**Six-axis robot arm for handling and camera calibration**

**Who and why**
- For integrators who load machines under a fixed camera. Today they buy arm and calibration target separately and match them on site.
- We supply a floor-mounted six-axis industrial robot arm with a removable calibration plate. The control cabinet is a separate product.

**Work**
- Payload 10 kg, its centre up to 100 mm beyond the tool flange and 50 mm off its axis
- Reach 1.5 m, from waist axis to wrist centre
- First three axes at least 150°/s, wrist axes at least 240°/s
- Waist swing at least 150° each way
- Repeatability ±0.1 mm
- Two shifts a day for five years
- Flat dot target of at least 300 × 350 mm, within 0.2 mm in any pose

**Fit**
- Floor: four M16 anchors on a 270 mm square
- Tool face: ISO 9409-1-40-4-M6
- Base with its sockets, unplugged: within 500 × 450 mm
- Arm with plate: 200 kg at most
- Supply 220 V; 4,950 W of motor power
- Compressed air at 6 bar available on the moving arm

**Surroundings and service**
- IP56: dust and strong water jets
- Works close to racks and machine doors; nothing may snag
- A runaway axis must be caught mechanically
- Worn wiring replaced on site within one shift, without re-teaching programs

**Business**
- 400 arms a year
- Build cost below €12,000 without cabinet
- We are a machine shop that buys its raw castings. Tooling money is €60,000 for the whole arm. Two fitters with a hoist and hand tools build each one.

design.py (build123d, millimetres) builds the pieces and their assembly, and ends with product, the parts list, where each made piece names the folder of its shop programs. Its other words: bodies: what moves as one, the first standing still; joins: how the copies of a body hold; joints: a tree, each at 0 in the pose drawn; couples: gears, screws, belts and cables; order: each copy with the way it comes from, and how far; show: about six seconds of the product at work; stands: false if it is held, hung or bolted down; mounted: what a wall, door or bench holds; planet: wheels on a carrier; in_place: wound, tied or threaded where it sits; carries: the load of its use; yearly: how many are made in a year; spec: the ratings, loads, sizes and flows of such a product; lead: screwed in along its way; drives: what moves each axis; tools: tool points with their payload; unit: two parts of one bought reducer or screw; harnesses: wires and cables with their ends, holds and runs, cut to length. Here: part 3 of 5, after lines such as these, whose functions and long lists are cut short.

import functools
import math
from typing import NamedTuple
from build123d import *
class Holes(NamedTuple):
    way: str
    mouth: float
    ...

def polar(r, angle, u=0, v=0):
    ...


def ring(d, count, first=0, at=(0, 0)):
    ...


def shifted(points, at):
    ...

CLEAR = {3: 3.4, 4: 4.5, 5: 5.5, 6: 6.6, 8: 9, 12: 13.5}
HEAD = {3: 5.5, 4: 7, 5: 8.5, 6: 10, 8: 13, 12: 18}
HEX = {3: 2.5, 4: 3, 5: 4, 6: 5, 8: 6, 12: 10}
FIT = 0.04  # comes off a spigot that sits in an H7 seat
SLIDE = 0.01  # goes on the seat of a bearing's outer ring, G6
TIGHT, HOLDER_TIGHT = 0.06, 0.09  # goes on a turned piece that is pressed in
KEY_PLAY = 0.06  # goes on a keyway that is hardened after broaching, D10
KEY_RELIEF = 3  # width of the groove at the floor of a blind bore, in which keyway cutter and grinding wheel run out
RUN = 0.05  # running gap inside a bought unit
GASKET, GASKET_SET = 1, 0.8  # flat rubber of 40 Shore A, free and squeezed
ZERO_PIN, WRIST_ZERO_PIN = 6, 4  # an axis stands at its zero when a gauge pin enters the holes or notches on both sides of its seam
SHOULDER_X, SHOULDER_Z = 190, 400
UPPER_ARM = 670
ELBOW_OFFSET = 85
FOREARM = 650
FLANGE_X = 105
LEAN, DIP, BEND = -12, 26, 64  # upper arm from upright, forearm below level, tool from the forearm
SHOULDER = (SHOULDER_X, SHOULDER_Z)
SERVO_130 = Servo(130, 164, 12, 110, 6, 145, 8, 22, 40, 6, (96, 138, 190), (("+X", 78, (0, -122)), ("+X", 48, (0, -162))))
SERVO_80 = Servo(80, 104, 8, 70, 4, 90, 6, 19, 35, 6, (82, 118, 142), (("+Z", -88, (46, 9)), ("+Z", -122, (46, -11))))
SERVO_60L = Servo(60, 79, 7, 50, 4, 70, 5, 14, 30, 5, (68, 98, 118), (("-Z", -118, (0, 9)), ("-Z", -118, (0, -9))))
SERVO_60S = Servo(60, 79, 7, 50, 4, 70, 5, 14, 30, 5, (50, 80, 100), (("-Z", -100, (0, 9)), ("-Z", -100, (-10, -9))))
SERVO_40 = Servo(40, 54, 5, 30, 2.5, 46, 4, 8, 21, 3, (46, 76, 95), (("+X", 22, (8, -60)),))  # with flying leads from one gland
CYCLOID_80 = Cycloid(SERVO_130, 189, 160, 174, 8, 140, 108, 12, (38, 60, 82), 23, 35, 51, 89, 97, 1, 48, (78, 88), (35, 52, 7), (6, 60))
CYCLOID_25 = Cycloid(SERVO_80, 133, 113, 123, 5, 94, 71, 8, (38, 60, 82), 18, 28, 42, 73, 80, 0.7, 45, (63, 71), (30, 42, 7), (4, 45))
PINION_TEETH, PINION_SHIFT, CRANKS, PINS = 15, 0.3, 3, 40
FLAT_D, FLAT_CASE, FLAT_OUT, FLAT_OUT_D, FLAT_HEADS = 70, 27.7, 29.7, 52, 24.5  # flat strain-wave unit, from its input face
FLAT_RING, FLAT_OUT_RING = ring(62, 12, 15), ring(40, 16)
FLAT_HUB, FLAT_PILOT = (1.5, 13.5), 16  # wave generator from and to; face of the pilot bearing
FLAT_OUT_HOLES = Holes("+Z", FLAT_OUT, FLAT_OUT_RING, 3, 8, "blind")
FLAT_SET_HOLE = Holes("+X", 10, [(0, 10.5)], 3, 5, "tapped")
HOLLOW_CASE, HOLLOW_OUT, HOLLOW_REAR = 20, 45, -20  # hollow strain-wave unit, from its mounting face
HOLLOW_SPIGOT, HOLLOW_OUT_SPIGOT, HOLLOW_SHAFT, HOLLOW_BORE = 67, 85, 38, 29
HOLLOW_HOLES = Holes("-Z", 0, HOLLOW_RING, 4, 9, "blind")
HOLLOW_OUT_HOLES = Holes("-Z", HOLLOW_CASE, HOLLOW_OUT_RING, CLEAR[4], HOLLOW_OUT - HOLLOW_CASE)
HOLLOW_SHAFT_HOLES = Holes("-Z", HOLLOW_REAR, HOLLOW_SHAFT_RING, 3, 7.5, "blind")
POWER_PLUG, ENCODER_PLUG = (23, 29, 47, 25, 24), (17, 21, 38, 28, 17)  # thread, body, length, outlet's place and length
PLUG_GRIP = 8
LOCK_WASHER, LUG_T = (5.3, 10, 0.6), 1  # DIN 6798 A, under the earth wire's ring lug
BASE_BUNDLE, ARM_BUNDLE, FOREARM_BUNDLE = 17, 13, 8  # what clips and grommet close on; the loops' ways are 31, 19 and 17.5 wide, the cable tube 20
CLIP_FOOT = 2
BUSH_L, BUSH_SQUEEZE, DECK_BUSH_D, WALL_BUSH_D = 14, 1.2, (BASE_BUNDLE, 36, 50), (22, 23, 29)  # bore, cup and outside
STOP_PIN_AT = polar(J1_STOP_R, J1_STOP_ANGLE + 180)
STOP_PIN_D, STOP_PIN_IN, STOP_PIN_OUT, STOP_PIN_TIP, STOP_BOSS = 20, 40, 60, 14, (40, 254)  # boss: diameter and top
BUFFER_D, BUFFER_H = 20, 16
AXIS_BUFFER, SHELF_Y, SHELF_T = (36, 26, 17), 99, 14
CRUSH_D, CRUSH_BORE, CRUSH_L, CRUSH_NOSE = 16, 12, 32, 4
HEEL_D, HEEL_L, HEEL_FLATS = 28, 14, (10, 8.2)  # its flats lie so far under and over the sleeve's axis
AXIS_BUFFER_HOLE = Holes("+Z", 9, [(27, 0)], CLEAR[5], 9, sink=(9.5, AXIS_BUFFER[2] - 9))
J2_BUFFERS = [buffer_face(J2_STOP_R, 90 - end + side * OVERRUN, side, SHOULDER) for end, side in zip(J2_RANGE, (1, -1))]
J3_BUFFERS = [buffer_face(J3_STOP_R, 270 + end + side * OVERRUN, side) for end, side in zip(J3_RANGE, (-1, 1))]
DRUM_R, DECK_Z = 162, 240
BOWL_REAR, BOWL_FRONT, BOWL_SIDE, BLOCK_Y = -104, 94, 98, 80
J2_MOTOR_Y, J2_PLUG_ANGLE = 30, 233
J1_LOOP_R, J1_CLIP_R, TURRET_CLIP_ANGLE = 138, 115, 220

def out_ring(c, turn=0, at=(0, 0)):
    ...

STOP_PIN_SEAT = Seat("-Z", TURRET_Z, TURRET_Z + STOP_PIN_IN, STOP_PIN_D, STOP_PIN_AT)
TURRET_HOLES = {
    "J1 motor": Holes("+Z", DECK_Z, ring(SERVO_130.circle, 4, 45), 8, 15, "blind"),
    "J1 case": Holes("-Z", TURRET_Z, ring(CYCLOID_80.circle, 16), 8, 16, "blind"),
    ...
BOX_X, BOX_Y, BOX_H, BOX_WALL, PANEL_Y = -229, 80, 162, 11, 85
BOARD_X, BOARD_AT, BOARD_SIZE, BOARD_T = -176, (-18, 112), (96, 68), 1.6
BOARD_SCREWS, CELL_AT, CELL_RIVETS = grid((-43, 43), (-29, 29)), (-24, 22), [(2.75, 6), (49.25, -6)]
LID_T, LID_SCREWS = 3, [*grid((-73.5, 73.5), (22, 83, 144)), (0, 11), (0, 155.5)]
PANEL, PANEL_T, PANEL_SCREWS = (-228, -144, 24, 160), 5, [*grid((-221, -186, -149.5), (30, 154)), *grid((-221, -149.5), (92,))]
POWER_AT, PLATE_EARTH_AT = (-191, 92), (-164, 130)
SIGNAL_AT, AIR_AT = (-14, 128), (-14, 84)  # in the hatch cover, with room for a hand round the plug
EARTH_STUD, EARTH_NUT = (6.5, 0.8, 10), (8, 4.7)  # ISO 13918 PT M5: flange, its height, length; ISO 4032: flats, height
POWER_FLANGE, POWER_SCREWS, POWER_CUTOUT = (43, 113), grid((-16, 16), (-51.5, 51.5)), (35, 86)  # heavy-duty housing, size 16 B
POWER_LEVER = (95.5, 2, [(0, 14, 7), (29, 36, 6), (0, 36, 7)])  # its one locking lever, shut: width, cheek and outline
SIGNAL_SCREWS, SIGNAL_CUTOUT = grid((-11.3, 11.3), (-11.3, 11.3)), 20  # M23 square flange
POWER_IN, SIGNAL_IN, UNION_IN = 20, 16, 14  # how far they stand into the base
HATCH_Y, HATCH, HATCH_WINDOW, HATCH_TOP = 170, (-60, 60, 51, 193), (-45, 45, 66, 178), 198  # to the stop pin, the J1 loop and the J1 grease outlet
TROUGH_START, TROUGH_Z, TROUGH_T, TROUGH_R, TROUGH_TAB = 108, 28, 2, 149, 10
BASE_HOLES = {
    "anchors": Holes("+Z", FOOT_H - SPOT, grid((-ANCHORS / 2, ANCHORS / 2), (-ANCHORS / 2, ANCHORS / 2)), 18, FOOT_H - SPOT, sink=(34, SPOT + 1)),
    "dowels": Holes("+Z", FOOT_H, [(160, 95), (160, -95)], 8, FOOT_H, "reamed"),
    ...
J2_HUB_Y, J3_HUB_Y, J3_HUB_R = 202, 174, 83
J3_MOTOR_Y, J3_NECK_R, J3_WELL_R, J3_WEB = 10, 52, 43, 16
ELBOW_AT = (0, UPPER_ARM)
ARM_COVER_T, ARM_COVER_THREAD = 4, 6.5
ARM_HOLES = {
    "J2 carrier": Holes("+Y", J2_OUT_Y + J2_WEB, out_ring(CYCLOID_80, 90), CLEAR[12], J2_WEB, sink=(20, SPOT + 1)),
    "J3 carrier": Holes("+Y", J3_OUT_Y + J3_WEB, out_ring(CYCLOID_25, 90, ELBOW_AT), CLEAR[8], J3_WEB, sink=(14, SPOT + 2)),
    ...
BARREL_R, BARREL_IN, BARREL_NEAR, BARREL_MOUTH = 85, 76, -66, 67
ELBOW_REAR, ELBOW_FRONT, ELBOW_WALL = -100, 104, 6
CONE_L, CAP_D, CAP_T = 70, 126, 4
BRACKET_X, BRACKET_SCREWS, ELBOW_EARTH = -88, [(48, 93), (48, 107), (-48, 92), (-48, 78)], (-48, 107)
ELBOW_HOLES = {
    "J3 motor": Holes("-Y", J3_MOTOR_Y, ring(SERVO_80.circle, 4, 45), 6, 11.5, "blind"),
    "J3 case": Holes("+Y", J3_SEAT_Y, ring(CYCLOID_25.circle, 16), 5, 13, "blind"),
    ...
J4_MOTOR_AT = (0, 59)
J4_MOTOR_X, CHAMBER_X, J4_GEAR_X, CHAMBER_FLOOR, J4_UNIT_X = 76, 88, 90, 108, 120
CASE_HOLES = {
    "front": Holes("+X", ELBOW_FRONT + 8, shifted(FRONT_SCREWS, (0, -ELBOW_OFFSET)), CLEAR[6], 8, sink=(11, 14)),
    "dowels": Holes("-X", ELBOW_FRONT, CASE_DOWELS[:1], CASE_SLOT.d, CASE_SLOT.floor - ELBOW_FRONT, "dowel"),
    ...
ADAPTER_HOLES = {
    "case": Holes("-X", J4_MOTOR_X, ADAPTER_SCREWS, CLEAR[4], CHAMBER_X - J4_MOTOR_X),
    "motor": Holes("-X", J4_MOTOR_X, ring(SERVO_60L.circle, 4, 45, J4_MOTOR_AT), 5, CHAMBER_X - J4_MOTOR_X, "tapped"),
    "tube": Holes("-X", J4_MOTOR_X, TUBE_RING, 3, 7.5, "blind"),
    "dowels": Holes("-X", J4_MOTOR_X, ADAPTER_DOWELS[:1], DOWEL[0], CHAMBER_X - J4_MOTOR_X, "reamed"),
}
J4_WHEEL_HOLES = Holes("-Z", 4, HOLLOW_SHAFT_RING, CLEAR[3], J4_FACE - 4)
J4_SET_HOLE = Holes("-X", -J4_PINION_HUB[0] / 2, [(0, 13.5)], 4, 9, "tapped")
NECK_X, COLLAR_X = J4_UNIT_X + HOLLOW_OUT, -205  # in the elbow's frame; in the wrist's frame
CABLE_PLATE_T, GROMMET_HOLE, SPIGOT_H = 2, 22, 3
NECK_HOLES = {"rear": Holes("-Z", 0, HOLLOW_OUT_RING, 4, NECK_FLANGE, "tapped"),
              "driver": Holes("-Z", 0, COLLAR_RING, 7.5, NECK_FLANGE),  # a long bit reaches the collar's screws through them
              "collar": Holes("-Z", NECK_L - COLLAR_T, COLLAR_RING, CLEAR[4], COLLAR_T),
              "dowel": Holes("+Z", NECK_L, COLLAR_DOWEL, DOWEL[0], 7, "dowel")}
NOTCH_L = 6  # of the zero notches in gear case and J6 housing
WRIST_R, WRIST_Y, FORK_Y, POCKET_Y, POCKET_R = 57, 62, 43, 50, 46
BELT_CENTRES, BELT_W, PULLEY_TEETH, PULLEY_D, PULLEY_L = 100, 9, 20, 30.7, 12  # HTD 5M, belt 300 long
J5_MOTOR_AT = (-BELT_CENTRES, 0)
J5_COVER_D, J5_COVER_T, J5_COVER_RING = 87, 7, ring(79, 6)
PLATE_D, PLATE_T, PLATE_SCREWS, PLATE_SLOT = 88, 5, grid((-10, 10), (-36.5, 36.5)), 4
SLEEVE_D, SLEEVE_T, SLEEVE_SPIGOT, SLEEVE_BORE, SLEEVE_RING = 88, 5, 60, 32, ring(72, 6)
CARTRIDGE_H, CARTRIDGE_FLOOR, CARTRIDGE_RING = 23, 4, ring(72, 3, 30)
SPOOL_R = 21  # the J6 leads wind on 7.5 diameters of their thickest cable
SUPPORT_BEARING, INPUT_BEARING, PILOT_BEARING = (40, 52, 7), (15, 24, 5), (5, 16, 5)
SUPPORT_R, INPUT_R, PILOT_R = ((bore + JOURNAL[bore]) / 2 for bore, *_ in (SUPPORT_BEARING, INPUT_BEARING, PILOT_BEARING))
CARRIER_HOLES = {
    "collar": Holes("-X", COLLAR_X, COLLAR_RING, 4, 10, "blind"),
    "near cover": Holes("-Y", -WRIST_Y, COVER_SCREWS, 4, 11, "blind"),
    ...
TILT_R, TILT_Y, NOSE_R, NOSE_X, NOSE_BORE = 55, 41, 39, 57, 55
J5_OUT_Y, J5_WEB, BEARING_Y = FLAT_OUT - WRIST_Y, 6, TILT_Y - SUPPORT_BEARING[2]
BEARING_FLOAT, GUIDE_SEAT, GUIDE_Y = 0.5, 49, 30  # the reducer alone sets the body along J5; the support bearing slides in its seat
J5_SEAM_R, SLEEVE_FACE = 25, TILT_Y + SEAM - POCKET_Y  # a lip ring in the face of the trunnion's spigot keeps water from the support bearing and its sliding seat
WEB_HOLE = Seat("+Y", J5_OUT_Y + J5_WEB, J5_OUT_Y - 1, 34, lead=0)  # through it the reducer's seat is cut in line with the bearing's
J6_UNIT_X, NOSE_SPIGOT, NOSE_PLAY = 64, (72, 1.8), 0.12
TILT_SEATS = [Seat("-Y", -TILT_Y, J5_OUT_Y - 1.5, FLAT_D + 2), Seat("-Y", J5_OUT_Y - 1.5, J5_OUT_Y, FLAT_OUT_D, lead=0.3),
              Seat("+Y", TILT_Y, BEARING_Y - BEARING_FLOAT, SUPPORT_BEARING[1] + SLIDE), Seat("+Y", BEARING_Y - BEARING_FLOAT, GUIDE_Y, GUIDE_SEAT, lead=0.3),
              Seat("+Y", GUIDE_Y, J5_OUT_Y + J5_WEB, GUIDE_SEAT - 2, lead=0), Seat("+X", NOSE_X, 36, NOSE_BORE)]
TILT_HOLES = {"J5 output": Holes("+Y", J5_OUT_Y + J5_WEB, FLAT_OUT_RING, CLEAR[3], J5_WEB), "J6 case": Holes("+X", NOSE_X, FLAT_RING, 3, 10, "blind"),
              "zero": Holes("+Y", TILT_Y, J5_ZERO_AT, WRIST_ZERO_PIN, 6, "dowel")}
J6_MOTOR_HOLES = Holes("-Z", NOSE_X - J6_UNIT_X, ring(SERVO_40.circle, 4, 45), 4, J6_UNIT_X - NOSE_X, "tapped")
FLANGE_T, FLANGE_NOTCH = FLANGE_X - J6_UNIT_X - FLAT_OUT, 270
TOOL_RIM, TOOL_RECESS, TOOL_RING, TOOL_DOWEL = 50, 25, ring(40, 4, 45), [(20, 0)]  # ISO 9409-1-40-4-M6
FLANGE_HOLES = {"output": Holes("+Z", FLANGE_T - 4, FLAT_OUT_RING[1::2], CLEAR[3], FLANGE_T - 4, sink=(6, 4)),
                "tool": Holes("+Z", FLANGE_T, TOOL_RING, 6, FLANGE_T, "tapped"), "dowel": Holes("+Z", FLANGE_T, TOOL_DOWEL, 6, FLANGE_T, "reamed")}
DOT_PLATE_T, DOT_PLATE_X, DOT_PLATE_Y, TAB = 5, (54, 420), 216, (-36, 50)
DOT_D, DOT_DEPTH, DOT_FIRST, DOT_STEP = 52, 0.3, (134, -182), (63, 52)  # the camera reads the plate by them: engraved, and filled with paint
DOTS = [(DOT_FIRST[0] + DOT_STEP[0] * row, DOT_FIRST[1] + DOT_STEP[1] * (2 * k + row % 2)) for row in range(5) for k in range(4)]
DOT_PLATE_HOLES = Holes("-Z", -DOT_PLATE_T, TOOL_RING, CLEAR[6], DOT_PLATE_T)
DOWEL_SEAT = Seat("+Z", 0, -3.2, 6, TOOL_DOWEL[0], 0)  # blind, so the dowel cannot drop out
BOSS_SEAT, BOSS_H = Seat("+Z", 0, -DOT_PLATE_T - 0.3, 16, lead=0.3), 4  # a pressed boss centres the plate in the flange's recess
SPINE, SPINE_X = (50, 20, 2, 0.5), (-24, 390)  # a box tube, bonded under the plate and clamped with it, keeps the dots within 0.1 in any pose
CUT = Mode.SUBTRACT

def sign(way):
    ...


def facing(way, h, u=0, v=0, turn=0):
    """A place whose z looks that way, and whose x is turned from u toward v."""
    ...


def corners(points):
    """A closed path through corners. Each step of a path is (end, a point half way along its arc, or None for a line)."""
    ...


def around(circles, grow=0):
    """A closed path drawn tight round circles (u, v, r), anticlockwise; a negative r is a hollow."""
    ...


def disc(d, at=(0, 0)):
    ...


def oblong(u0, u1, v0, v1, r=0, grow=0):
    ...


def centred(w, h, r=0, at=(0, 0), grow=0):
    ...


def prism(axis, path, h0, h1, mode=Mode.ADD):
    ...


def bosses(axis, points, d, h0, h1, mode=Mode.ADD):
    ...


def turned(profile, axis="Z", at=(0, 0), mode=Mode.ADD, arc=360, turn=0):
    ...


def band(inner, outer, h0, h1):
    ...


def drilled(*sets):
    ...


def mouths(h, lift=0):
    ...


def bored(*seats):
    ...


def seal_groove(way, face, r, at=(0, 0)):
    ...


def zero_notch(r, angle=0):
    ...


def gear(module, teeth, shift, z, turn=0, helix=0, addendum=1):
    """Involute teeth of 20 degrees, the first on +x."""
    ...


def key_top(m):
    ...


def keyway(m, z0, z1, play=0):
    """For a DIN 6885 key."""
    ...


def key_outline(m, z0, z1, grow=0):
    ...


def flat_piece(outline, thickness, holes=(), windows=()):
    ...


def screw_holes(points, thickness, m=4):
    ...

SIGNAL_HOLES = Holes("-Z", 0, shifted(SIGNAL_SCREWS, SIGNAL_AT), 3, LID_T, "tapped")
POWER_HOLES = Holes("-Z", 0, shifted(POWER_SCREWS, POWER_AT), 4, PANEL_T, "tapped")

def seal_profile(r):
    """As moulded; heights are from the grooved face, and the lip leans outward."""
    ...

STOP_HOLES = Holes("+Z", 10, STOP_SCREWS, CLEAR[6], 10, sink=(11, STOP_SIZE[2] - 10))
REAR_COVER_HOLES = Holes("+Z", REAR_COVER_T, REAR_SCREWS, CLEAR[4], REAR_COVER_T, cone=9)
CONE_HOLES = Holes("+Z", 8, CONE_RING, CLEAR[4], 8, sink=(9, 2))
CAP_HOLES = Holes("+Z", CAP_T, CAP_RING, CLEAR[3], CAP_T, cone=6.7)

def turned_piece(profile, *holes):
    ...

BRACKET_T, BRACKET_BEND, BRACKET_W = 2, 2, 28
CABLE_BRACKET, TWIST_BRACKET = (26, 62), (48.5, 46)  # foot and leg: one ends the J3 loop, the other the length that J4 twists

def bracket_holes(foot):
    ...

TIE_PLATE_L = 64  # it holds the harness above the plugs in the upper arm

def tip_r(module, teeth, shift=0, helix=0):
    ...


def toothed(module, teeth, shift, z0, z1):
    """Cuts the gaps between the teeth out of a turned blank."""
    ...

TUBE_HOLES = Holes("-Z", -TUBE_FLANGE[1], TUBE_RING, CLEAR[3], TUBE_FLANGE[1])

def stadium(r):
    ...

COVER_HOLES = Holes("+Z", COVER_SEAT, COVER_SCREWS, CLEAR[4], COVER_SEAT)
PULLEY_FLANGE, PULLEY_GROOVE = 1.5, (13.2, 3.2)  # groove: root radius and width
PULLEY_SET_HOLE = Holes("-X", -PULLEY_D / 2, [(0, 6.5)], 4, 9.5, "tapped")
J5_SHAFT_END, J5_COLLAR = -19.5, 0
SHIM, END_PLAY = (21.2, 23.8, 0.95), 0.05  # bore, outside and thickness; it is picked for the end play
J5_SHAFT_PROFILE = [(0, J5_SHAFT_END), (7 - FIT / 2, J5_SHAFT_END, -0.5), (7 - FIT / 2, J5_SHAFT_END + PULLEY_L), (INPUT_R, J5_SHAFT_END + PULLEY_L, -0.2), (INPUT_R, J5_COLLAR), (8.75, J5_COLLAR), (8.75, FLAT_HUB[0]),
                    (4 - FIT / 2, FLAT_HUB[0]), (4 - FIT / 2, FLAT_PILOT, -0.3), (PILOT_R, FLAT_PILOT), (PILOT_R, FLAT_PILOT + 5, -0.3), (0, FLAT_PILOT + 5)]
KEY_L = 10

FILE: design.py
J5_KEYS = [(SERVO_60S, J5_SHAFT_END + 1), (SERVO_40, FLAT_HUB[0] + 1)]  # pulley and wave generator: the motor whose shaft and key they take, and where the key starts


def make_j5_shaft():
    with BuildPart() as shaft:
        turned(J5_SHAFT_PROFILE)
        for m, z in J5_KEYS:
            prism("X", key_outline(m, z, z + KEY_L), key_top(m) - m.key, m.shaft, CUT)
    return shaft.part


SHIM_Z = J5_COLLAR - INPUT_BEARING[2] - END_PLAY - SHIM[2]
J5_COVER_PROFILE = [(10.5, -J5_COVER_T), (J5_COVER_D / 2, -J5_COVER_T, -0.3), (J5_COVER_D / 2, 0), (FLAT_OUT_D / 2, 0), (FLAT_OUT_D / 2, 1, -0.3),
                    ((INPUT_BEARING[1] + SLIDE) / 2, 1, -0.5), ((INPUT_BEARING[1] + SLIDE) / 2, SHIM_Z), (10.5, SHIM_Z)]
J5_COVER_HOLES = {"unit": Holes("-Z", -J5_COVER_T, FLAT_RING, 3, J5_COVER_T, "tapped"), "cheek": Holes("-Z", -J5_COVER_T, J5_COVER_RING, CLEAR[4], J5_COVER_T)}


def make_j5_bearing_cover():
    return turned_piece(J5_COVER_PROFILE, *J5_COVER_HOLES.values())


SLEEVE_PROFILE = [(SLEEVE_BORE / 2, BEARING_Y - POCKET_Y, 1), (SUPPORT_R, BEARING_Y - POCKET_Y, -0.5), (SUPPORT_R, TILT_Y - POCKET_Y), (21.8, TILT_Y - POCKET_Y), (21.8, SLEEVE_FACE),
                  (SLEEVE_SPIGOT / 2 - FIT / 2, SLEEVE_FACE, -0.5), (SLEEVE_SPIGOT / 2 - FIT / 2, 0), (SLEEVE_D / 2, 0), (SLEEVE_D / 2, SLEEVE_T, -0.5), (SLEEVE_BORE / 2, SLEEVE_T, 2)]
SLEEVE_HOLES = {"cheek": Holes("+Z", SLEEVE_T, SLEEVE_RING, CLEAR[4], SLEEVE_T, cone=9), "cartridge": Holes("+Z", SLEEVE_T, CARTRIDGE_RING, 3, SLEEVE_T, "tapped")}


def make_j5_trunnion():
    with BuildPart() as trunnion:
        turned(SLEEVE_PROFILE)
        seal_groove("-Z", SLEEVE_FACE, J5_SEAM_R)
        drilled(*SLEEVE_HOLES.values())
    return trunnion.part


def make_j5_seal():
    return turned_piece(seal_profile(J5_SEAM_R))


CARTRIDGE_PROFILE = [(SPOOL_R + 0.5, 0), (43.5, 0), (43.5, CARTRIDGE_H), (41.5, CARTRIDGE_H), (41.5, CARTRIDGE_FLOOR), (SPOOL_R + 0.5, CARTRIDGE_FLOOR, 0.5)]
CARTRIDGE_HOLES = Holes("+Z", CARTRIDGE_FLOOR, CARTRIDGE_RING, CLEAR[3], CARTRIDGE_FLOOR, cone=6.7)
CARTRIDGE_GATE = (-50, -8, -50, -14)  # where the wires leave
TIE_HOLE = Holes("-Y", -43.5, [(0, 7.5)], 5, 2.5)


def make_cable_cartridge():
    with BuildPart() as cartridge:
        turned(CARTRIDGE_PROFILE)
        prism("Z", oblong(*CARTRIDGE_GATE), CARTRIDGE_FLOOR, CARTRIDGE_H, CUT)
        drilled(CARTRIDGE_HOLES, TIE_HOLE)
    return cartridge.part


# The guide turns with the tilting body, inside the trunnion. The J6 leads are tied to a spool on its half-round post, and wind on that like a clock spring
GUIDE_R, GUIDE_END, POST_TOP, POST_EDGE, POST_ANGLE = (13, 15), POCKET_Y + SLEEVE_T, 80, 4, 135
GUIDE_PROFILE = [(GUIDE_R[0], GUIDE_Y, 1.5), ((GUIDE_SEAT + TIGHT) / 2, GUIDE_Y, -0.3), ((GUIDE_SEAT + TIGHT) / 2, GUIDE_Y + 3), (GUIDE_R[1], GUIDE_Y + 3), (GUIDE_R[1], POST_TOP, -0.5), (GUIDE_R[0], POST_TOP, 1)]
POST_HOLE = Holes("+X", GUIDE_R[1], [(0, POST_TOP - 7)], 4, 2.5)


def make_cable_guide():
    with BuildPart() as guide:
        turned(GUIDE_PROFILE, turn=180)
        prism("Z", oblong(-20, 20, POST_EDGE, 20), GUIDE_END, POST_TOP, CUT)
        drilled(POST_HOLE)
    return guide.part


SPOOL_PROFILE = [(GUIDE_R[1] + RUN, GUIDE_END + 1, -0.5), (SPOOL_R, GUIDE_END + 1, -0.5), (SPOOL_R, POST_TOP, 2), (GUIDE_R[1] + RUN, POST_TOP, -0.5)]
SPOOL_GATE, SPOOL_SILL = (-10, 30, POST_EDGE, 30, 7), GUIDE_END + CARTRIDGE_FLOOR  # where the leads turn in to the guide
SPOOL_HOLES = {"tie": POST_HOLE._replace(mouth=SPOOL_R, depth=6.5), "set": Holes("-Y", -SPOOL_R, POST_HOLE.points, 3, 6.5, "tapped")}


def make_cable_spool():
    with BuildPart() as spool:
        turned(SPOOL_PROFILE, turn=180)
        prism("Z", oblong(*SPOOL_GATE), SPOOL_SILL, POST_TOP, CUT)
        drilled(*SPOOL_HOLES.values())
    return spool.part


@functools.cache
def tilt_body(stock=0):
    with BuildPart() as body:
        turned([(0, -TILT_Y), (TILT_R, -TILT_Y, -3), (TILT_R, TILT_Y, -3), (0, TILT_Y)], "Y", turn=180)
        turned(band(0, NOSE_R - 1.5, 0, NOSE_X + stock), "X", turn=270)
    return body.part


TILT_ROOM = [(0, J5_OUT_Y + J5_WEB + 1.5), (38, J5_OUT_Y + J5_WEB + 1.5, 3), (42, -33, 2), (TILT_R - 6, -33, 3), (TILT_R - 6, GUIDE_Y - 2, 3), (0, GUIDE_Y - 2)]


def make_tilting_body():
    with BuildPart() as body:
        add(tilt_body())
        turned(TILT_ROOM, "Y", mode=CUT, turn=180)
        turned(band((NOSE_SPIGOT[0] - NOSE_PLAY) / 2, NOSE_R, NOSE_X - NOSE_SPIGOT[1], NOSE_X), "X", mode=CUT)
        bored(*TILT_SEATS, WEB_HOLE)
        drilled(*TILT_HOLES.values())
    return body.part


J6_HOUSING_PROFILE = [(SERVO_40.spigot / 2, NOSE_X - J6_UNIT_X, -0.3), (NOSE_SPIGOT[0] / 2, NOSE_X - J6_UNIT_X), (NOSE_SPIGOT[0] / 2, NOSE_X - J6_UNIT_X - 1.5, -0.3),
                      (NOSE_R, NOSE_X - J6_UNIT_X - 1.5, -1), (NOSE_R, FLAT_CASE, -0.5), (FLAT_D / 2, FLAT_CASE, -0.5), (FLAT_D / 2, 0), (SERVO_40.spigot / 2, 0)]
J6_HOUSING_HOLES = Holes("-Z", NOSE_X - J6_UNIT_X, FLAT_RING, CLEAR[3], J6_UNIT_X - NOSE_X)
J6_ACCESS_HOLE = Holes("+X", NOSE_R, FLAT_SET_HOLE.points, 4, 4.5, "tapped")  # for the wave generator's set screw, and then plugged


def make_j6_housing():
    with BuildPart() as housing:
        turned(J6_HOUSING_PROFILE, turn=90)
        prism("Z", zero_notch(NOSE_R), FLAT_CASE - NOTCH_L, FLAT_CASE, CUT)
        drilled(J6_HOUSING_HOLES, J6_MOTOR_HOLES, J6_ACCESS_HOLE)
    return housing.part

FLANGE_PROFILE = [(0, 0), (FLAT_OUT_D / 2, 0), (FLAT_OUT_D / 2, -1.5, -0.3), (NOSE_R - 1, -1.5, -0.3), (NOSE_R - 1, FLANGE_T - 6, -1), (TOOL_RIM / 2 - 0.01, FLANGE_T - 6), (TOOL_RIM / 2 - 0.01, FLANGE_T, -0.5),
                  (TOOL_RECESS / 2, FLANGE_T, -0.5), (TOOL_RECESS / 2, FLANGE_T - 6), (0, FLANGE_T - 6)]


def make_tool_flange():
    with BuildPart() as flange:
        turned(FLANGE_PROFILE)
        prism("Z", zero_notch(NOSE_R, FLANGE_NOTCH), -FLANGE_T, FLANGE_T, CUT)
        drilled(*FLANGE_HOLES.values())
    return flange.part


def dot_plate_outline():
    near, far = DOT_PLATE_X
    side = [(TAB[0], -TAB[1], 4), (near, -TAB[1], 6), (near, -DOT_PLATE_Y, 4), (far, -DOT_PLATE_Y, 4)]
    return corners([*side, *((x, -y, r) for x, y, r in reversed(side))])


def make_dot_plate():
    with BuildPart() as plate:
        prism("Z", dot_plate_outline(), -DOT_PLATE_T, 0)
        bosses("Z", DOTS, DOT_D, -DOT_DEPTH, 0, CUT)  # the marks that the camera reads are engraved
        bored(DOWEL_SEAT, BOSS_SEAT)
        drilled(DOT_PLATE_HOLES)
    return plate.part


BOSS_PROFILE = [(0, 0.2 - DOT_PLATE_T), ((BOSS_SEAT.d + TIGHT) / 2, 0.2 - DOT_PLATE_T, -0.5), ((BOSS_SEAT.d + TIGHT) / 2, 0), (TOOL_RECESS / 2 - 0.01, 0), (TOOL_RECESS / 2 - 0.01, BOSS_H, -0.5), (0, BOSS_H)]


def make_centring_boss():
    return turned_piece(BOSS_PROFILE)


SPINE_AT = (0, -DOT_PLATE_T - SPINE[1] / 2)
SPINE_HOLES = {"driver": Holes("-Z", -DOT_PLATE_T - SPINE[1], TOOL_RING, 11, SPINE[2], cone=11.8), "screws": Holes("-Z", -DOT_PLATE_T - SPINE[2], TOOL_RING, CLEAR[6], SPINE[2])}


def make_plate_spine():
    width, height, wall, corner = SPINE
    with BuildPart() as spine:
        prism("X", centred(width, height, corner, SPINE_AT), *SPINE_X)
        prism("X", centred(width, height, at=SPINE_AT, grow=-wall), *SPINE_X, CUT)
        drilled(*SPINE_HOLES.values())
    return spine.part


# ================================================================ input pinions of J1 to J3
def pinion_profile(c):
    m, sleeve, neck, end = c.motor, c.seal[0] / 2, c.module * (PINION_TEETH / 2 + PINION_SHIFT - 1.35), c.gear[1] + 1
    start, tip, hole = m.spigot_h + 2, tip_r(c.module, PINION_TEETH, PINION_SHIFT), CLEAR[c.draw_screw[0]] / 2
    return [(m.shaft / 2, start, -0.5), (sleeve, start, -0.5), (sleeve, m.shaft_l + 8, -2), (neck, m.shaft_l + 8, 1), (neck, c.gear[0] - 1), (tip, c.gear[0] - 1), (tip, end), (hole, end), (hole, m.shaft_l), (m.shaft / 2, m.shaft_l)]


def relief_r(m):
    return key_top(m) + 0.6


def input_pinion(c):
    m = c.motor
    with BuildPart() as pinion:
        turned(pinion_profile(c))
        toothed(c.module, PINION_TEETH, PINION_SHIFT, c.gear[0] - 1, c.gear[1] + 1)
        turned(band(0, relief_r(m), m.shaft_l - KEY_RELIEF, m.shaft_l), mode=CUT, turn=180)
        keyway(m, 0, m.shaft_l - KEY_RELIEF, KEY_PLAY)
    return pinion.part


def make_main_pinion():
    return input_pinion(CYCLOID_80)


def make_j3_pinion():
    return input_pinion(CYCLOID_25)


# ================================================================ bought units
def rotor_profile(m, gap=0):
    r, core = m.shaft / 2 - FIT / 4 + gap, 0.27 * m.side + 8 * gap
    return [(0, 4 - m.ends[1] - 8 * gap), (r, 4 - m.ends[1] - 8 * gap), (r, 8 - m.ends[0] - gap), (core, 8 - m.ends[0] - gap), (core, gap - m.flange - 6), (r, gap - m.flange - 6), (r, m.shaft_l, -0.5), (0, m.shaft_l)]


def motor_section(m):
    """A square whose corners are relieved for the screws; the largest frame is round."""
    if m is SERVO_130:
        return disc(120)
    half, notch = m.side / 2, m.circle / 2 / math.sqrt(2) - HEAD[m.screw] / 2 - 1
    quarter = [(half, notch, 1), (notch, notch, 2), (notch, half, 1)]
    return corners([(*polar(math.hypot(u, v), math.degrees(math.atan2(v, u)) + 90 * k), r) for k in range(4) for u, v, r in quarter])


def motor_holes(m):
    return Holes("-Z", -m.flange, ring(m.circle, 4, 45), CLEAR[m.screw], m.flange)


def motor_socket(m, k):
    way, h, (u, v) = m.sockets[k]
    if m is SERVO_130:
        thread, body = (POWER_PLUG, ENCODER_PLUG)[k][:2]
        prism("X", centred(body, body, 3, (u, v)), h - 22, h - PLUG_GRIP - 2)
        prism("X", disc(thread, (u, v)), h - PLUG_GRIP - 2, h)
    elif way == "+Z":
        prism("Z", oblong(m.side / 2 - 1, u + 6, v - 8, v + 8, 1), h - 14, h)
    elif way == "+X":
        prism("X", disc(6, (u, v)), m.side / 2 - 1, h)


def o_groove(d, z, cord):
    """In a spigot: squeezes the cord by a fifth."""
    turned(band(d / 2 - 0.8 * cord, d / 2 + 1, z - 0.65 * cord, z + 0.65 * cord), mode=CUT)


def make_stator(m):
    with BuildPart() as stator:
        prism("Z", centred(m.side, m.side), -m.flange, 0)
        prism("Z", disc(m.diagonal), -m.flange, 0, Mode.INTERSECT)
        prism("Z", motor_section(m), -m.ends[0], -m.flange)
        turned([(0, 0), (m.spigot / 2 - FIT / 2, 0), (m.spigot / 2 - FIT / 2, m.spigot_h, -0.3), (0, m.spigot_h)])
        if m in (SERVO_130, SERVO_80, SERVO_60L):
            o_groove(m.spigot, m.spigot_h / 2, 1.5)
        turned(rotor_profile(m, RUN), mode=CUT)
        drilled(motor_holes(m))
    return stator.part


def make_brake(m):
    with BuildPart() as brake:
        if m is SERVO_130:
            turned([(0, -m.ends[0]), (61, -m.ends[0], -1), (61, -m.ends[1], 5), (37, -m.ends[1], 2), (36, 2 - m.ends[2], 2), (0, 2 - m.ends[2])])
        else:
            prism("Z", motor_section(m), -m.ends[1], -m.ends[0])
        motor_socket(m, 0)
        if m is SERVO_130:
            motor_socket(m, 1)
            prism("Z", disc(60), -m.ends[2], -m.ends[1] - 8, CUT)
        turned(rotor_profile(m, RUN), mode=CUT)
    return brake.part


def make_encoder(m):
    with BuildPart() as encoder:
        if m is SERVO_130:
            turned([(0, -m.ends[1] - 8), (30, -m.ends[1] - 8), (30, 2 - m.ends[2]), (33.5, 2 - m.ends[2]), (33.5, -m.ends[2], 1.5), (0, -m.ends[2])])
        else:
            prism("Z", motor_section(m), -m.ends[2], -m.ends[1])
            if m is not SERVO_40:
                motor_socket(m, 1)
    return encoder.part


def shaft_hole(c):
    return Holes("+Z", c.motor.shaft_l, [(0, 0)], c.draw_screw[0], 14, "blind")


def make_rotor(m, *holes):
    with BuildPart() as rotor:
        turned(rotor_profile(m))
        end = m.shaft_l - (4 if holes else 1.5)
        prism("X", key_outline(m, min(10, end - KEY_L), end, -FIT / 2), 0, key_top(m))
        if holes:
            drilled(*holes)
    return rotor.part


def case_holes(c):
    return Holes("+Z", c.flange_end, ring(c.circle, 16), CLEAR[c.screw], c.flange_end - c.seat)


def carrier_holes(c):
    return Holes("+Z", c.out, out_ring(c), c.out_screw, c.out_screw + 8, "blind")


def carrier_profile(c, gap=0):
    """In its waist, between the two main bearings, pins and cycloid discs are one plain ring"""
    r, waist, low, high = c.carrier / 2 - FIT / 2 + gap, crank_r(c) + 8 * c.module + 4.5 + gap, c.motor.shaft_l + 4 + gap, c.gear[0] - 9 - gap
    return [(0, c.rear - gap), (r, c.rear - gap), (r, low), (waist, low), (waist, high), (r, high), (r, c.out, -0.5), (0, c.out)]


def crank_r(c):
    return c.module * (PINION_TEETH + c.teeth) / 2


def crank_profile(c, gap=0):
    r, low = 8 * c.module + gap, c.motor.shaft_l + 12
    return [(0, low - gap), (r, low - gap), (r, low + 4 - gap), (r + 3, low + 4 - gap), (r + 3, c.gear[0] - 6 + gap), (r, c.gear[0] - 6 + gap), (r, c.gear[1] + 2), (0, c.gear[1] + 2)]


def make_cycloid_case(c):
    r = c.spigot / 2 - FIT / 2
    with BuildPart() as case:
        turned([(0, c.rear), (r, c.rear, -1), (r, c.seat), (c.flange_d / 2, c.seat, -0.5), (c.flange_d / 2, c.flange_end, -0.5), (r, c.flange_end), (r, c.case_end, -1), (0, c.case_end)])
        turned(carrier_profile(c, RUN), mode=CUT)
        o_groove(c.spigot, c.seat - 5, 2)
        drilled(case_holes(c))
    return case.part


def make_cycloid_carrier(c):
    with BuildPart() as carrier:
        turned(carrier_profile(c))
        prism("Z", disc(c.seal[0] + 3), c.rear, c.motor.shaft_l + 10, CUT)
        prism("Z", disc(21 * c.module), c.rear, c.out, CUT)
        for at in ring(2 * crank_r(c), CRANKS):
            turned(crank_profile(c, RUN), at=at, mode=CUT)
            prism("Z", disc(2 * tip_r(c.module, c.teeth) + 0.5, at), c.gear[0] - 1.5, c.out, CUT)
        turned(band(c.carrier / 2 - 4.3, c.carrier / 2 - 1.7, c.out - 1.6, c.out), mode=CUT)
        drilled(carrier_holes(c))
    return carrier.part


def make_cycloid_crank(c):
    with BuildPart() as crank:
        turned(crank_profile(c))
        extrude(gear(c.module, c.teeth, -PINION_SHIFT, c.gear[0], 180 + 180 / c.teeth), c.gear[1] - c.gear[0], dir=(0, 0, 1))
    return crank.part


def flat_output_profile(gap=0):
    r = FLAT_OUT_D / 2 - FIT / 2 + gap
    return [(r, 1.5 - 40 * gap), (r, 18 - gap), (r + 1.5, 19.5 - gap), (r + 1.5, 21 + gap), (r, 22.5 + gap), (r, FLAT_OUT, -0.3)]


def make_flat_case():
    with BuildPart() as case:
        turned([(0, 0), (FLAT_D / 2 - FIT / 2, 0, -0.5), (FLAT_D / 2 - FIT / 2, FLAT_CASE, -0.5), (0, FLAT_CASE)])
        turned([(0, -0.5), *flat_output_profile(RUN), (0, FLAT_OUT)], mode=CUT)
        drilled(FLAT_CASE_HOLES)
    return case.part


FLAT_CASE_HOLES = Holes("+Z", FLAT_HEADS, FLAT_RING, CLEAR[3], FLAT_HEADS, sink=(6, 4))


def make_flat_flexspline():
    r, end = (PILOT_BEARING[1] + SLIDE) / 2, FLAT_PILOT + PILOT_BEARING[2]
    return turned_piece([(25.2, 1.5), *flat_output_profile(), (0, FLAT_OUT), (0, end + 2), (r - 1.2, end + 2), (r - 1.2, end), (r, end), (r, 15, -0.3), (25.2, 15)], FLAT_OUT_HOLES)


def make_flat_generator():
    low, high = FLAT_HUB
    with BuildPart() as generator:
        turned([(4, low, -0.5), (25.2 - RUN, low), (25.2 - RUN, 7.5, -0.5), (10, 7.5), (10, high), (4, high)], turn=180)
        keyway(SERVO_40, low, high)
        drilled(FLAT_SET_HOLE)
    return generator.part


def make_key(m):
    with BuildPart() as key:
        prism("X", key_outline(m, 0, KEY_L), key_top(m) - m.key, key_top(m))
    return key.part


def make_bearing_shim():
    bore, outside, thickness = SHIM
    return flat_piece(disc(outside), thickness, windows=[disc(bore)])


def hollow_shaft_profile(gap=0):
    r = HOLLOW_SHAFT / 2 - FIT / 2 + gap
    return [(r, HOLLOW_REAR, -0.5), (r, 6 - gap), (30 + gap, 6 - gap), (30 + gap, 16 + gap), (r, 16 + gap), (r, HOLLOW_OUT + 3)]


def hollow_case_profile(gap=0):
    """From the rim of the case's front face past the crossed-roller track."""
    return [(45, HOLLOW_CASE - 0.5 + 10 * gap), (40 + gap, HOLLOW_CASE - 0.5 + 10 * gap), (40 + gap, 26 - gap), (43 + gap, 29 - gap), (43 + gap, 31 + gap), (40 + gap, 34 + gap), (40 + gap, 37 + gap)]


def make_hollow_case():
    with BuildPart() as case:
        turned([(0, -6), (HOLLOW_SPIGOT / 2 - FIT / 2, -6, -0.5), (HOLLOW_SPIGOT / 2 - FIT / 2, 0), (45, 0, -0.5), *hollow_case_profile(), (0, 37)])
        turned([(0, HOLLOW_REAR), *hollow_shaft_profile(RUN), (0, HOLLOW_OUT + 3)], mode=CUT)
        o_groove(HOLLOW_SPIGOT, -3, 1.5)
        drilled(HOLLOW_HOLES)
    return case.part


def make_hollow_output():
    r, bore = HOLLOW_OUT_SPIGOT / 2 - FIT / 2, HOLLOW_SHAFT / 2 + RUN
    return turned_piece([(55, HOLLOW_CASE, -0.5), *hollow_case_profile(RUN)[1:], (bore, 37 + RUN), (bore, HOLLOW_OUT + 4), (r, HOLLOW_OUT + 4, -0.5), (r, HOLLOW_OUT), (55, HOLLOW_OUT, -0.5)], HOLLOW_OUT_HOLES)


def make_hollow_generator():
    return turned_piece([(HOLLOW_BORE / 2, HOLLOW_REAR), *hollow_shaft_profile(), (HOLLOW_BORE / 2, HOLLOW_OUT + 3)], HOLLOW_SHAFT_HOLES)


def raceway(size, z0, z1, gap=0):
    bore, outside, width = size
    r = bore / 2 + 0.16 * (outside - bore) + gap
    return [(r, z0), (r, 0.3 * width), (r - 0.18 * width, width / 2, 0.2 * width), (r, 0.7 * width), (r, z1)]


def make_inner_ring(size):
    bore, _, width = size
    return turned_piece([(bore / 2, 0, -0.3), *raceway(size, 0, width), (bore / 2, width, -0.3)])


def make_outer_ring(size):
    """With its balls and seals."""
    bore, outside, width = size
    land = outside / 2 - 0.16 * (outside - bore)
    return turned_piece([(land, 0.3), (land, 0), (outside / 2, 0, -0.3), (outside / 2, width, -0.3), (land, width), (land, width - 0.3), *reversed(raceway(size, 0.3, width - 0.3, RUN))])


def make_lip_seal(size):
    """DIN 3760, open toward +z."""
    lip, rim, width = size[0] / 2 - 0.4, size[1] / 2, size[2]
    return turned_piece([(lip + 1, 0), (rim, 0, -0.5), (rim, width), (rim - 1.5, width), (rim - 1.5, 1.5), (lip + 2.2, 1.5), (lip + 2.2, width - 1), (lip + 0.8, width - 1), (lip, width - 2)])


def make_o_ring(bore, cord):
    with BuildPart() as o_ring:
        Torus((bore + cord) / 2, cord / 2)
    return o_ring.part


def make_belt():
    """Its back, without the teeth"""
    return flat_piece(stadium(PULLEY_D / 2 + 1.7), BELT_W, windows=[stadium(PULLEY_D / 2)])


def make_buffer():
    bore = STOP_PIN_TIP / 2 - 0.2
    return turned_piece([(bore, 0), (BUFFER_D / 2, 0, -0.5), (BUFFER_D / 2, BUFFER_H, -0.5), (bore, BUFFER_H)])


def make_buffer_nose():
    stem = CRUSH_BORE / 2 + 0.2
    return turned_piece([(0, -CRUSH_NOSE), (CRUSH_D / 2, -CRUSH_NOSE, 1), (CRUSH_D / 2, 0), (stem, 0), (stem, 3, -0.5), (0, 3)])


def make_zero_plug():
    r = WRIST_ZERO_PIN / 2 + 0.2
    return turned_piece([(0, -5), (r, -5, -0.5), (r, 0), (3.5, 0), (3.5, 2, 0.5), (0, 2)])


BREATHER_L = 7


def make_breather():
    with BuildPart() as breather:
        prism("Z", hexagon(12), 0, 4)
        turned([(0, -BREATHER_L), (4, -BREATHER_L, -0.6), (4, 4), (4.5, 4), (4.5, 6, 1), (0, 6)])
        prism("Z", disc(4), -BREATHER_L, 4, CUT)
    return breather.part


def make_bush(size):
    (bore, cup, r), half = (d / 2 for d in size), BUSH_L / 2
    with BuildPart() as bush:
        ribs = [(r - BUSH_SQUEEZE * (k % 2 == 0), BUSH_L * k / 8 - half) for k in range(9)]
        turned([(bore, -half, 1), *ribs, (cup, half), (cup, 0), (bore, 0)], "X")
    return bush.part


def clip_eye(d):
    """Where the bundle lies in a clip; it runs along x."""
    return (d + 2.5, d / 2 + CLIP_FOOT)


def make_clip(d):
    with BuildPart() as clip:
        prism("Z", oblong(-7, 7, -6, clip_eye(d)[0]), 0, CLIP_FOOT)
        prism("X", disc(d + 2 * CLIP_FOOT - 0.2, clip_eye(d)), -7, 7)
        prism("X", disc(d, clip_eye(d)), -7, 7, CUT)
        drilled(screw_holes([(0, 0)], CLIP_FOOT, 5))
    return clip.part


def make_grommet():
    r, t = GROMMET_HOLE / 2, CABLE_PLATE_T
    return turned_piece([(FOREARM_BUNDLE / 2, -3, 1), (r + 1.5, -3, 1), (r + 1.5, 0), (r, 0), (r, t), (r + 1.5, t), (r + 1.5, t + 3, 1), (FOREARM_BUNDLE / 2, t + 3, 1)])


def make_plug(size):
    """Angled; the socket's mouth is at z = 0, and the cable leaves along x."""
    thread, body, length, outlet, reach = size
    r, end = body / 2, length - PLUG_GRIP
    with BuildPart() as plug:
        turned([(0, 0), (thread / 2, 0), (thread / 2, -PLUG_GRIP), (r, -PLUG_GRIP, -0.5), (r, 5), (r - 2, 5), (r - 2, 7), (r - 0.5, 7), (r - 0.5, end, 3), (0, end)], turn=180)
        turned([(0, 0), (0.3 * body, 0), (0.3 * body, reach, 2), (0, reach)], "X", (0, outlet - PLUG_GRIP))
    return plug.part


def make_power_socket():
    width, cheek, outline = POWER_LEVER
    with BuildPart() as socket:
        prism("Z", centred(*POWER_FLANGE, 4), 0, 5)
        for side in (-1, 1):
            prism("Y", around(outline), side * (width / 2 - cheek), side * width / 2)
        for *at, r in outline[:2]:
            prism("Y", disc(2 * r - 2, at), -width / 2, width / 2)
        prism("Z", centred(*POWER_CUTOUT, 1, grow=4), 5, 27)
        prism("Z", centred(*POWER_CUTOUT, 3), 12, 27, CUT)
        prism("Z", centred(*POWER_CUTOUT, 3, grow=-0.5), -POWER_IN, 22)
        drilled(screw_holes(POWER_SCREWS, 5))
    return socket.part


def make_signal_socket():
    with BuildPart() as socket:
        prism("Z", centred(28, 28, 3), 0, 3)
        turned([(0, -SIGNAL_IN), (SIGNAL_CUTOUT / 2 - 0.2, -SIGNAL_IN), (SIGNAL_CUTOUT / 2 - 0.2, 7), (11.5, 7), (11.5, 20, -0.5), (9.5, 20), (9.5, 10), (0, 10)])
        drilled(screw_holes(SIGNAL_SCREWS, 3, 3))
    return socket.part


def hexagon(flats):
    return corners(ring(flats / math.cos(math.pi / 6), 6))


def make_air_union():
    with BuildPart() as union:
        prism("Z", hexagon(14), 0, 5)
        turned([(0, -UNION_IN), (5, -UNION_IN, -0.5), (5, 5), (6, 5), (6, 14, -1), (0, 14)])
        prism("Z", disc(4), -UNION_IN, 14, CUT)
    return union.part


def make_union_nut():
    return flat_piece(hexagon(16), 5, windows=[disc(10)])


def make_earth_stud():
    flange, high, length = EARTH_STUD
    return turned_piece([(0, -high), (flange / 2, -high), (flange / 2, 0), (2.5, 0), (2.5, length - high, -0.5), (0, length - high)])


def make_earth_nut():
    return flat_piece(hexagon(EARTH_NUT[0]), EARTH_NUT[1], windows=[disc(5)])


def make_lock_washer():
    bore, outside, thickness = LOCK_WASHER
    return flat_piece(corners([polar(outside / 2 - 1.2 * (k % 3 == 2), 12 * k) for k in range(30)]), thickness, windows=[disc(bore)])


def make_encoder_board():
    return flat_piece(centred(*BOARD_SIZE), BOARD_T, [Holes("+Z", BOARD_T, BOARD_SCREWS, 3.2, BOARD_T), Holes("+Z", BOARD_T, shifted(CELL_RIVETS, CELL_AT), 2.65, BOARD_T)])


def make_dowel(d, length):
    return turned_piece([(0, 0), (d / 2, 0, -0.1 * d), (d / 2, length, -0.1 * d), (0, length)])


STANDARD = {"Screw": "ISO4762", "Button screw": "ISO7380", "Sunk screw": "ISO10642", "Set screw": "ISO4026"}


def make_screw(name):
    kind, size = name.rsplit(" M", 1)
    m, length = map(int, size.split("x"))
    r = m / 2
    head, top, key = {"Screw": ([(r, 0), (HEAD[m] / 2, 0), (HEAD[m] / 2, m, -0.09 * m)], m, HEX[m]),
                      "Button screw": ([(r, 0), (0.95 * m, 0), (0.95 * m, 0.1 * m), (0.72 * m, 0.4 * m, 0.5 * m), (0.39 * m, 0.55 * m)], 0.55 * m, r + 0.5),
                      "Sunk screw": ([(r, -0.62 * m), (1.12 * m, 0)], 0, r + 0.5),
                      "Set screw": ([(r, 0)], 0, r)}[kind]
    with BuildPart() as screw:
        turned([(0, -length), (r, -length, -min(0.12 * m, 0.6)), *head, (0, top)])
        prism("Z", hexagon(key), top - 0.5 * m, top, CUT)
    return screw.part


# ================================================================ places
WORLD = Location()
ARM = Pos(SHOULDER_X, 0, SHOULDER_Z) * Rot(0, LEAN, 0)
ELBOW = ARM * Pos(0, 0, UPPER_ARM) * Rot(0, DIP - LEAN, 0)
J4 = ELBOW * Pos(0, 0, ELBOW_OFFSET)
WRIST = J4 * Pos(FOREARM, 0, 0)
TILT = WRIST * Rot(0, BEND, 0)

J1_DRIVE = facing("-Z", DECK_Z, turn=180)
J2_MOTOR = facing("+Y", J2_MOTOR_Y, *SHOULDER, J2_PLUG_ANGLE)
J2_CASE = facing("+Y", J2_MOTOR_Y, *SHOULDER)
J2_CARRIER = ARM * facing("+Y", J2_MOTOR_Y, turn=90)
J3_MOTOR = ELBOW * facing("+Y", J3_MOTOR_Y, turn=90)
J3_CARRIER = ARM * facing("+Y", J3_MOTOR_Y, *ELBOW_AT, 90)
J4_MOTOR = J4 * facing("+X", J4_MOTOR_X, *J4_MOTOR_AT, 90)
J4_PINION = J4 * facing("+X", J4_GEAR_X, *J4_MOTOR_AT, 90)
J4_WHEEL = J4 * facing("+X", J4_GEAR_X, turn=90)
J4_UNIT = J4 * facing("+X", J4_UNIT_X)
TUBE = J4 * facing("+X", J4_MOTOR_X)
NECK = J4 * facing("+X", NECK_X)
CABLE_PLATE = WRIST * facing("+X", COLLAR_X + SPIGOT_H)
J5_MOTOR = WRIST * facing("-Y", -POCKET_Y, *J5_MOTOR_AT, 180)
J5_UNIT = WRIST * facing("+Y", -WRIST_Y)
BELT_Y = J5_SHAFT_END + PULLEY_L - PULLEY_FLANGE - WRIST_Y - 0.25
DRIVE_PULLEY = WRIST * facing("+Y", BELT_Y - BELT_W - 0.25 - PULLEY_FLANGE, *J5_MOTOR_AT, 180)
DRIVEN_PULLEY = WRIST * facing("-Y", J5_SHAFT_END + PULLEY_L - WRIST_Y)
TRUNNION = WRIST * facing("+Y", POCKET_Y)
CARTRIDGE = TRUNNION * Pos(0, 0, SLEEVE_T)
GUIDE = TILT * facing("+Y", 0, turn=POST_ANGLE)
WRIST_COVERS = [WRIST * facing(way, sign(way) * (WRIST_Y + GASKET_SET)) for way in ("-Y", "+Y")]
J6_MOTOR = TILT * facing("+X", NOSE_X)
J6_UNIT = TILT * facing("+X", J6_UNIT_X)
FLANGE = TILT * facing("+X", J6_UNIT_X + FLAT_OUT, turn=90)
DOT_PLATE = TILT * facing("-X", FLANGE_X, turn=90)

UNDER = Pos(0, 0, -(GASKET + GASKET_SET) / 2)  # a gasket under its cover
LID = facing("-X", BOX_X - GASKET_SET, turn=180)
HATCH_FACE = HATCH_Y + GASKET_SET + LID_T
HATCH_COVER = facing("-Y", HATCH_FACE)
TROUGH = Pos(0, 0, TROUGH_Z)
STOP_PIN = facing("-Z", STOP_PIN_SEAT.floor, *STOP_PIN_AT)
PANEL_FACE = PANEL_Y + GASKET_SET + PANEL_T
CONNECTOR_PLATE = facing("-Y", PANEL_FACE)
BOARD = facing("-X", BOARD_X, *BOARD_AT, 180)
SHOULDER_COVER = ARM * facing("+Y", J2_HUB_Y + GASKET_SET, turn=180)
ARM_COVER = ARM * facing("+Y", J3_HUB_Y + GASKET_SET, turn=180)
REAR_COVER = ELBOW * facing("-X", ELBOW_REAR - GASKET_SET, turn=180)
CONE = ELBOW * facing("-Y", BARREL_NEAR - GASKET_SET)
CAP = CONE * Pos(0, 0, CONE_L + GASKET_SET)
BRACKETS = [ELBOW * facing("+X", BRACKET_X - BRACKET_T, *screw, turn) * Pos(*bracket_holes(foot).points[0]).inverse()
            for (foot, _), screw, turn in zip((CABLE_BRACKET, TWIST_BRACKET), BRACKET_SCREWS[::2], (0, 180))]
AXIS_BUFFERS = [ELBOW * facing("+Y", SHELF_Y, *at, angle) for at, angle in J3_BUFFERS]
CRUSH_SLEEVES = [facing("+Y", SHELF_Y, *at, angle) * Pos(CRUSH_NOSE, 0, HEEL_FLATS[0]) * Rot(0, 90, 0) for at, angle in J2_BUFFERS]
J2_GUARD, J3_GUARD = (frame * facing("+Y", face + c.flange_end + c.screw, *at, turn)
                      for frame, face, c, at, turn in ((WORLD, J2_MOTOR_Y, CYCLOID_80, SHOULDER, 272), (ELBOW, J3_MOTOR_Y, CYCLOID_25, (0, 0), 62)))
TIE_PLATE = ARM * facing("+Y", ARM_HOLES["tie plate"].mouth, *ARM_HOLES["tie plate"].points[1], 270) * Pos(*bracket_holes(TIE_PLATE_L).points[0]).inverse()
AIR_UNIONS = [facing("+Y", HATCH_FACE, *AIR_AT, 30), ELBOW * mouths(ELBOW_HOLES["air"])[0]]


def over(frame, holes, lift=0):
    return [frame * place for place in mouths(holes, lift)]


def clip_place(frame, holes, toward):
    """The eye lies beside the screw, at that angle."""
    place = Plane(facing(holes.way, holes.mouth, *holes.points[0], toward))
    return frame * place.location * Rot(0, 0, -90)


BASE_CLIPS = [clip_place(WORLD, BASE_HOLES["clip"], 270), clip_place(WORLD, TURRET_HOLES["loop clip"], TURRET_CLIP_ANGLE)]
ARM_CLIPS = [*(clip_place(ARM, ARM_HOLES[k], 180) for k in ("J2 clip", "J3 clip")), clip_place(WORLD, TURRET_HOLES["wall clip"]._replace(way="-Y", mouth=BOWL_SIDE), 270)]
EARTHS = {link: over(frame, holes["earth"])[0] for link, frame, holes in (("base", WORLD, BASE_HOLES), ("arm", ARM, ARM_HOLES), ("wrist", WRIST, CARRIER_HOLES),
                                                                          ("turret", WORLD, TURRET_HOLES), ("elbow", ELBOW, ELBOW_HOLES))}
EARTHS["plate"] = CONNECTOR_PLATE * Pos(*PLATE_EARTH_AT, PANEL_T + EARTH_STUD[1])
MAIN_DRIVES = [J1_DRIVE, J2_CARRIER]
PLUGS = {name: motor * facing(*SERVO_130.sockets[k][:2], *SERVO_130.sockets[k][2], outlet)
         for name, motor, k, outlet in (("J1 power", J1_DRIVE, 0, 60), ("J1 encoder", J1_DRIVE, 1, 30), ("J2 power", J2_MOTOR, 0, 90), ("J2 encoder", J2_MOTOR, 1, 140))}

# Each group of screws: its size, and where its heads bear. Cap screws are of class 12.9. The earth screws go dry into blind holes, the others in with
# a thread locker that also seals, and machined joint faces without rubber get flange sealant; neither is drawn
SCREWS = {
    "J1 case": ("Screw M8x30", over(J1_DRIVE, case_holes(CYCLOID_80))),
    "J1 carrier": ("Screw M12x35", over(WORLD, BASE_HOLES["carrier"])),
    "J1 motor": ("Screw M8x25", over(J1_DRIVE, motor_holes(SERVO_130))),
    "J1 pinion": ("Screw M6x60", [J1_DRIVE * Pos(0, 0, CYCLOID_80.gear[1] + 1)]),
    "J1 grease": ("Set screw M8x8", over(WORLD, TURRET_HOLES["J1 grease"])),
    "ledge plugs": ("Set screw M6x6", over(WORLD, TURRET_HOLES["ledge"], -2.5)),
    "J1 outlet": ("Set screw M8x8", over(WORLD, BASE_HOLES["grease"])),
    "stop pin": ("Sunk screw M6x20", over(WORLD, TURRET_HOLES["stop screw"])),
    "base clip": ("Screw M5x12", over(WORLD, BASE_HOLES["clip"], CLIP_FOOT)),
    "loop clip": ("Screw M5x12", over(WORLD, TURRET_HOLES["loop clip"], CLIP_FOOT)),
    "wall clip": ("Screw M5x10", [ARM_CLIPS[2] * Pos(0, 0, CLIP_FOOT)]),
    "lid": ("Button screw M4x10", over(WORLD, BASE_HOLES["lid"], GASKET_SET + LID_T)),
    "hatch": ("Button screw M4x10", over(WORLD, BASE_HOLES["hatch"], GASKET_SET + LID_T)),
    "panel": ("Button screw M4x12", over(WORLD, BASE_HOLES["panel"], GASKET_SET + PANEL_T)),
    "power socket": ("Screw M4x10", over(CONNECTOR_PLATE, POWER_HOLES, 5)),
    "signal socket": ("Button screw M3x8", over(HATCH_COVER, SIGNAL_HOLES, 3)),
    "board": ("Button screw M3x8", over(WORLD, BASE_HOLES["board"], BOARD_T)),
    **{f"{link} earth": ("Screw M5x10", [place * Pos(0, 0, LOCK_WASHER[2] + LUG_T)]) for link, place in EARTHS.items() if link != "plate"},
    "trough": ("Screw M5x10", over(WORLD, BASE_HOLES["trough"], TROUGH_T)),
    "J2 case": ("Screw M8x30", over(J2_CASE, case_holes(CYCLOID_80))),
    "J2 carrier": ("Screw M12x35", over(ARM, ARM_HOLES["J2 carrier"])),
    "J2 motor": ("Screw M8x25", over(J2_MOTOR, motor_holes(SERVO_130))),

    "J2 pinion": ("Screw M6x60", [J2_CARRIER * Pos(0, 0, CYCLOID_80.gear[1] + 1)]),
    "J2 grease": ("Set screw M8x8", over(WORLD, TURRET_HOLES["J2 grease"])),
    "stops": ("Screw M6x20", over(ARM, ARM_HOLES["stops"], STOP_HOLES.mouth)),
    "J2 buffers": ("Screw M5x16", over(WORLD, TURRET_HOLES["buffers"], AXIS_BUFFER_HOLE.mouth)),
    "J3 buffers": ("Screw M5x16", over(ELBOW, ELBOW_HOLES["buffers"], AXIS_BUFFER_HOLE.mouth)),
    "arm outlets": ("Set screw M8x8", [p for k in ("J2 grease", "J3 grease") for p in over(ARM, ARM_HOLES[k])]),
    "arm clips": ("Screw M5x12", [p * Pos(0, 0, CLIP_FOOT) for p in ARM_CLIPS[:2]]),
    "tie plate": ("Screw M4x10", over(ARM, ARM_HOLES["tie plate"], BRACKET_T)),
    "arm covers": ("Button screw M4x10", [p for k in ("J2 cover", "J3 cover") for p in over(ARM, ARM_HOLES[k], GASKET_SET + ARM_COVER_T)]),
    "J3 case": ("Screw M5x25", over(J3_MOTOR, case_holes(CYCLOID_25))),
    "J3 carrier": ("Screw M8x30", over(ARM, ARM_HOLES["J3 carrier"])),
    "J3 motor": ("Screw M6x16", over(J3_MOTOR, motor_holes(SERVO_80))),
    "J3 pinion": ("Screw M4x45", [J3_CARRIER * Pos(0, 0, CYCLOID_25.gear[1] + 1)]),
    "J3 grease": ("Set screw M8x8", over(ELBOW, ELBOW_HOLES["J3 grease"])),
    "cone": ("Screw M4x16", over(CONE, CONE_HOLES)),
    "cap": ("Sunk screw M3x10", over(CAP, CAP_HOLES)),
    "rear cover": ("Sunk screw M4x16", over(REAR_COVER, REAR_COVER_HOLES)),
    "bracket": ("Screw M4x10", over(ELBOW, ELBOW_HOLES["bracket"], BRACKET_T)),
    "gear case": ("Screw M6x20", over(J4, CASE_HOLES["front"])),
    "J4 unit": ("Screw M4x16", over(J4, CASE_HOLES["unit"])),
    "J4 wheel": ("Screw M3x12", over(J4_WHEEL, J4_WHEEL_HOLES)),
    "J4 adapter": ("Screw M4x20", over(J4, ADAPTER_HOLES["case"])),
    "J4 motor": ("Screw M5x16", over(J4_MOTOR, motor_holes(SERVO_60L))),
    "J4 pinion": ("Set screw M4x6", over(J4_PINION, J4_SET_HOLE._replace(mouth=-SERVO_60L.shaft / 2), 6)),
    "tube": ("Screw M3x10", over(TUBE, TUBE_HOLES)),
    "J4 grease": ("Set screw M6x6", [p for k in ("grease inlet", "grease outlet") for p in over(J4, CASE_HOLES[k], -0.5)]),
    "forearm": ("Screw M4x35", over(J4_UNIT, HOLLOW_OUT_HOLES)),
    "collar": ("Screw M4x25", over(NECK, NECK_HOLES["collar"])),
    "J5 unit": ("Screw M3x30", over(J5_UNIT, FLAT_CASE_HOLES)),
    "J5 cover": ("Button screw M4x16", over(J5_UNIT, J5_COVER_HOLES["cheek"])),
    "J5 output": ("Screw M3x12", over(TILT, TILT_HOLES["J5 output"])),
    "J5 generator": ("Set screw M3x4", over(J5_UNIT, FLAT_SET_HOLE._replace(mouth=key_top(SERVO_40)), 4)),
    "J5 motor": ("Screw M5x12", over(J5_MOTOR, motor_holes(SERVO_60S))),
    "J5 plate": ("Button screw M4x12", over(WRIST, CARRIER_HOLES["plate"], PLATE_T)),
    "drive pulley": ("Set screw M4x6", over(DRIVE_PULLEY, PULLEY_SET_HOLE._replace(mouth=-SERVO_60S.shaft / 2), 6)),
    "driven pulley": ("Set screw M4x6", over(DRIVEN_PULLEY, PULLEY_SET_HOLE._replace(mouth=-SERVO_60S.shaft / 2), 6)),
    "trunnion": ("Sunk screw M4x12", over(TRUNNION, SLEEVE_HOLES["cheek"])),
    "cartridge": ("Sunk screw M3x8", over(CARTRIDGE, CARTRIDGE_HOLES)),
    "spool": ("Set screw M3x4", over(GUIDE, SPOOL_HOLES["set"]._replace(mouth=-GUIDE_R[1]), 4)),
    "near cover": ("Screw M4x16", over(WRIST_COVERS[0], COVER_HOLES)),
    "far cover": ("Screw M4x16", over(WRIST_COVERS[1], COVER_HOLES)),
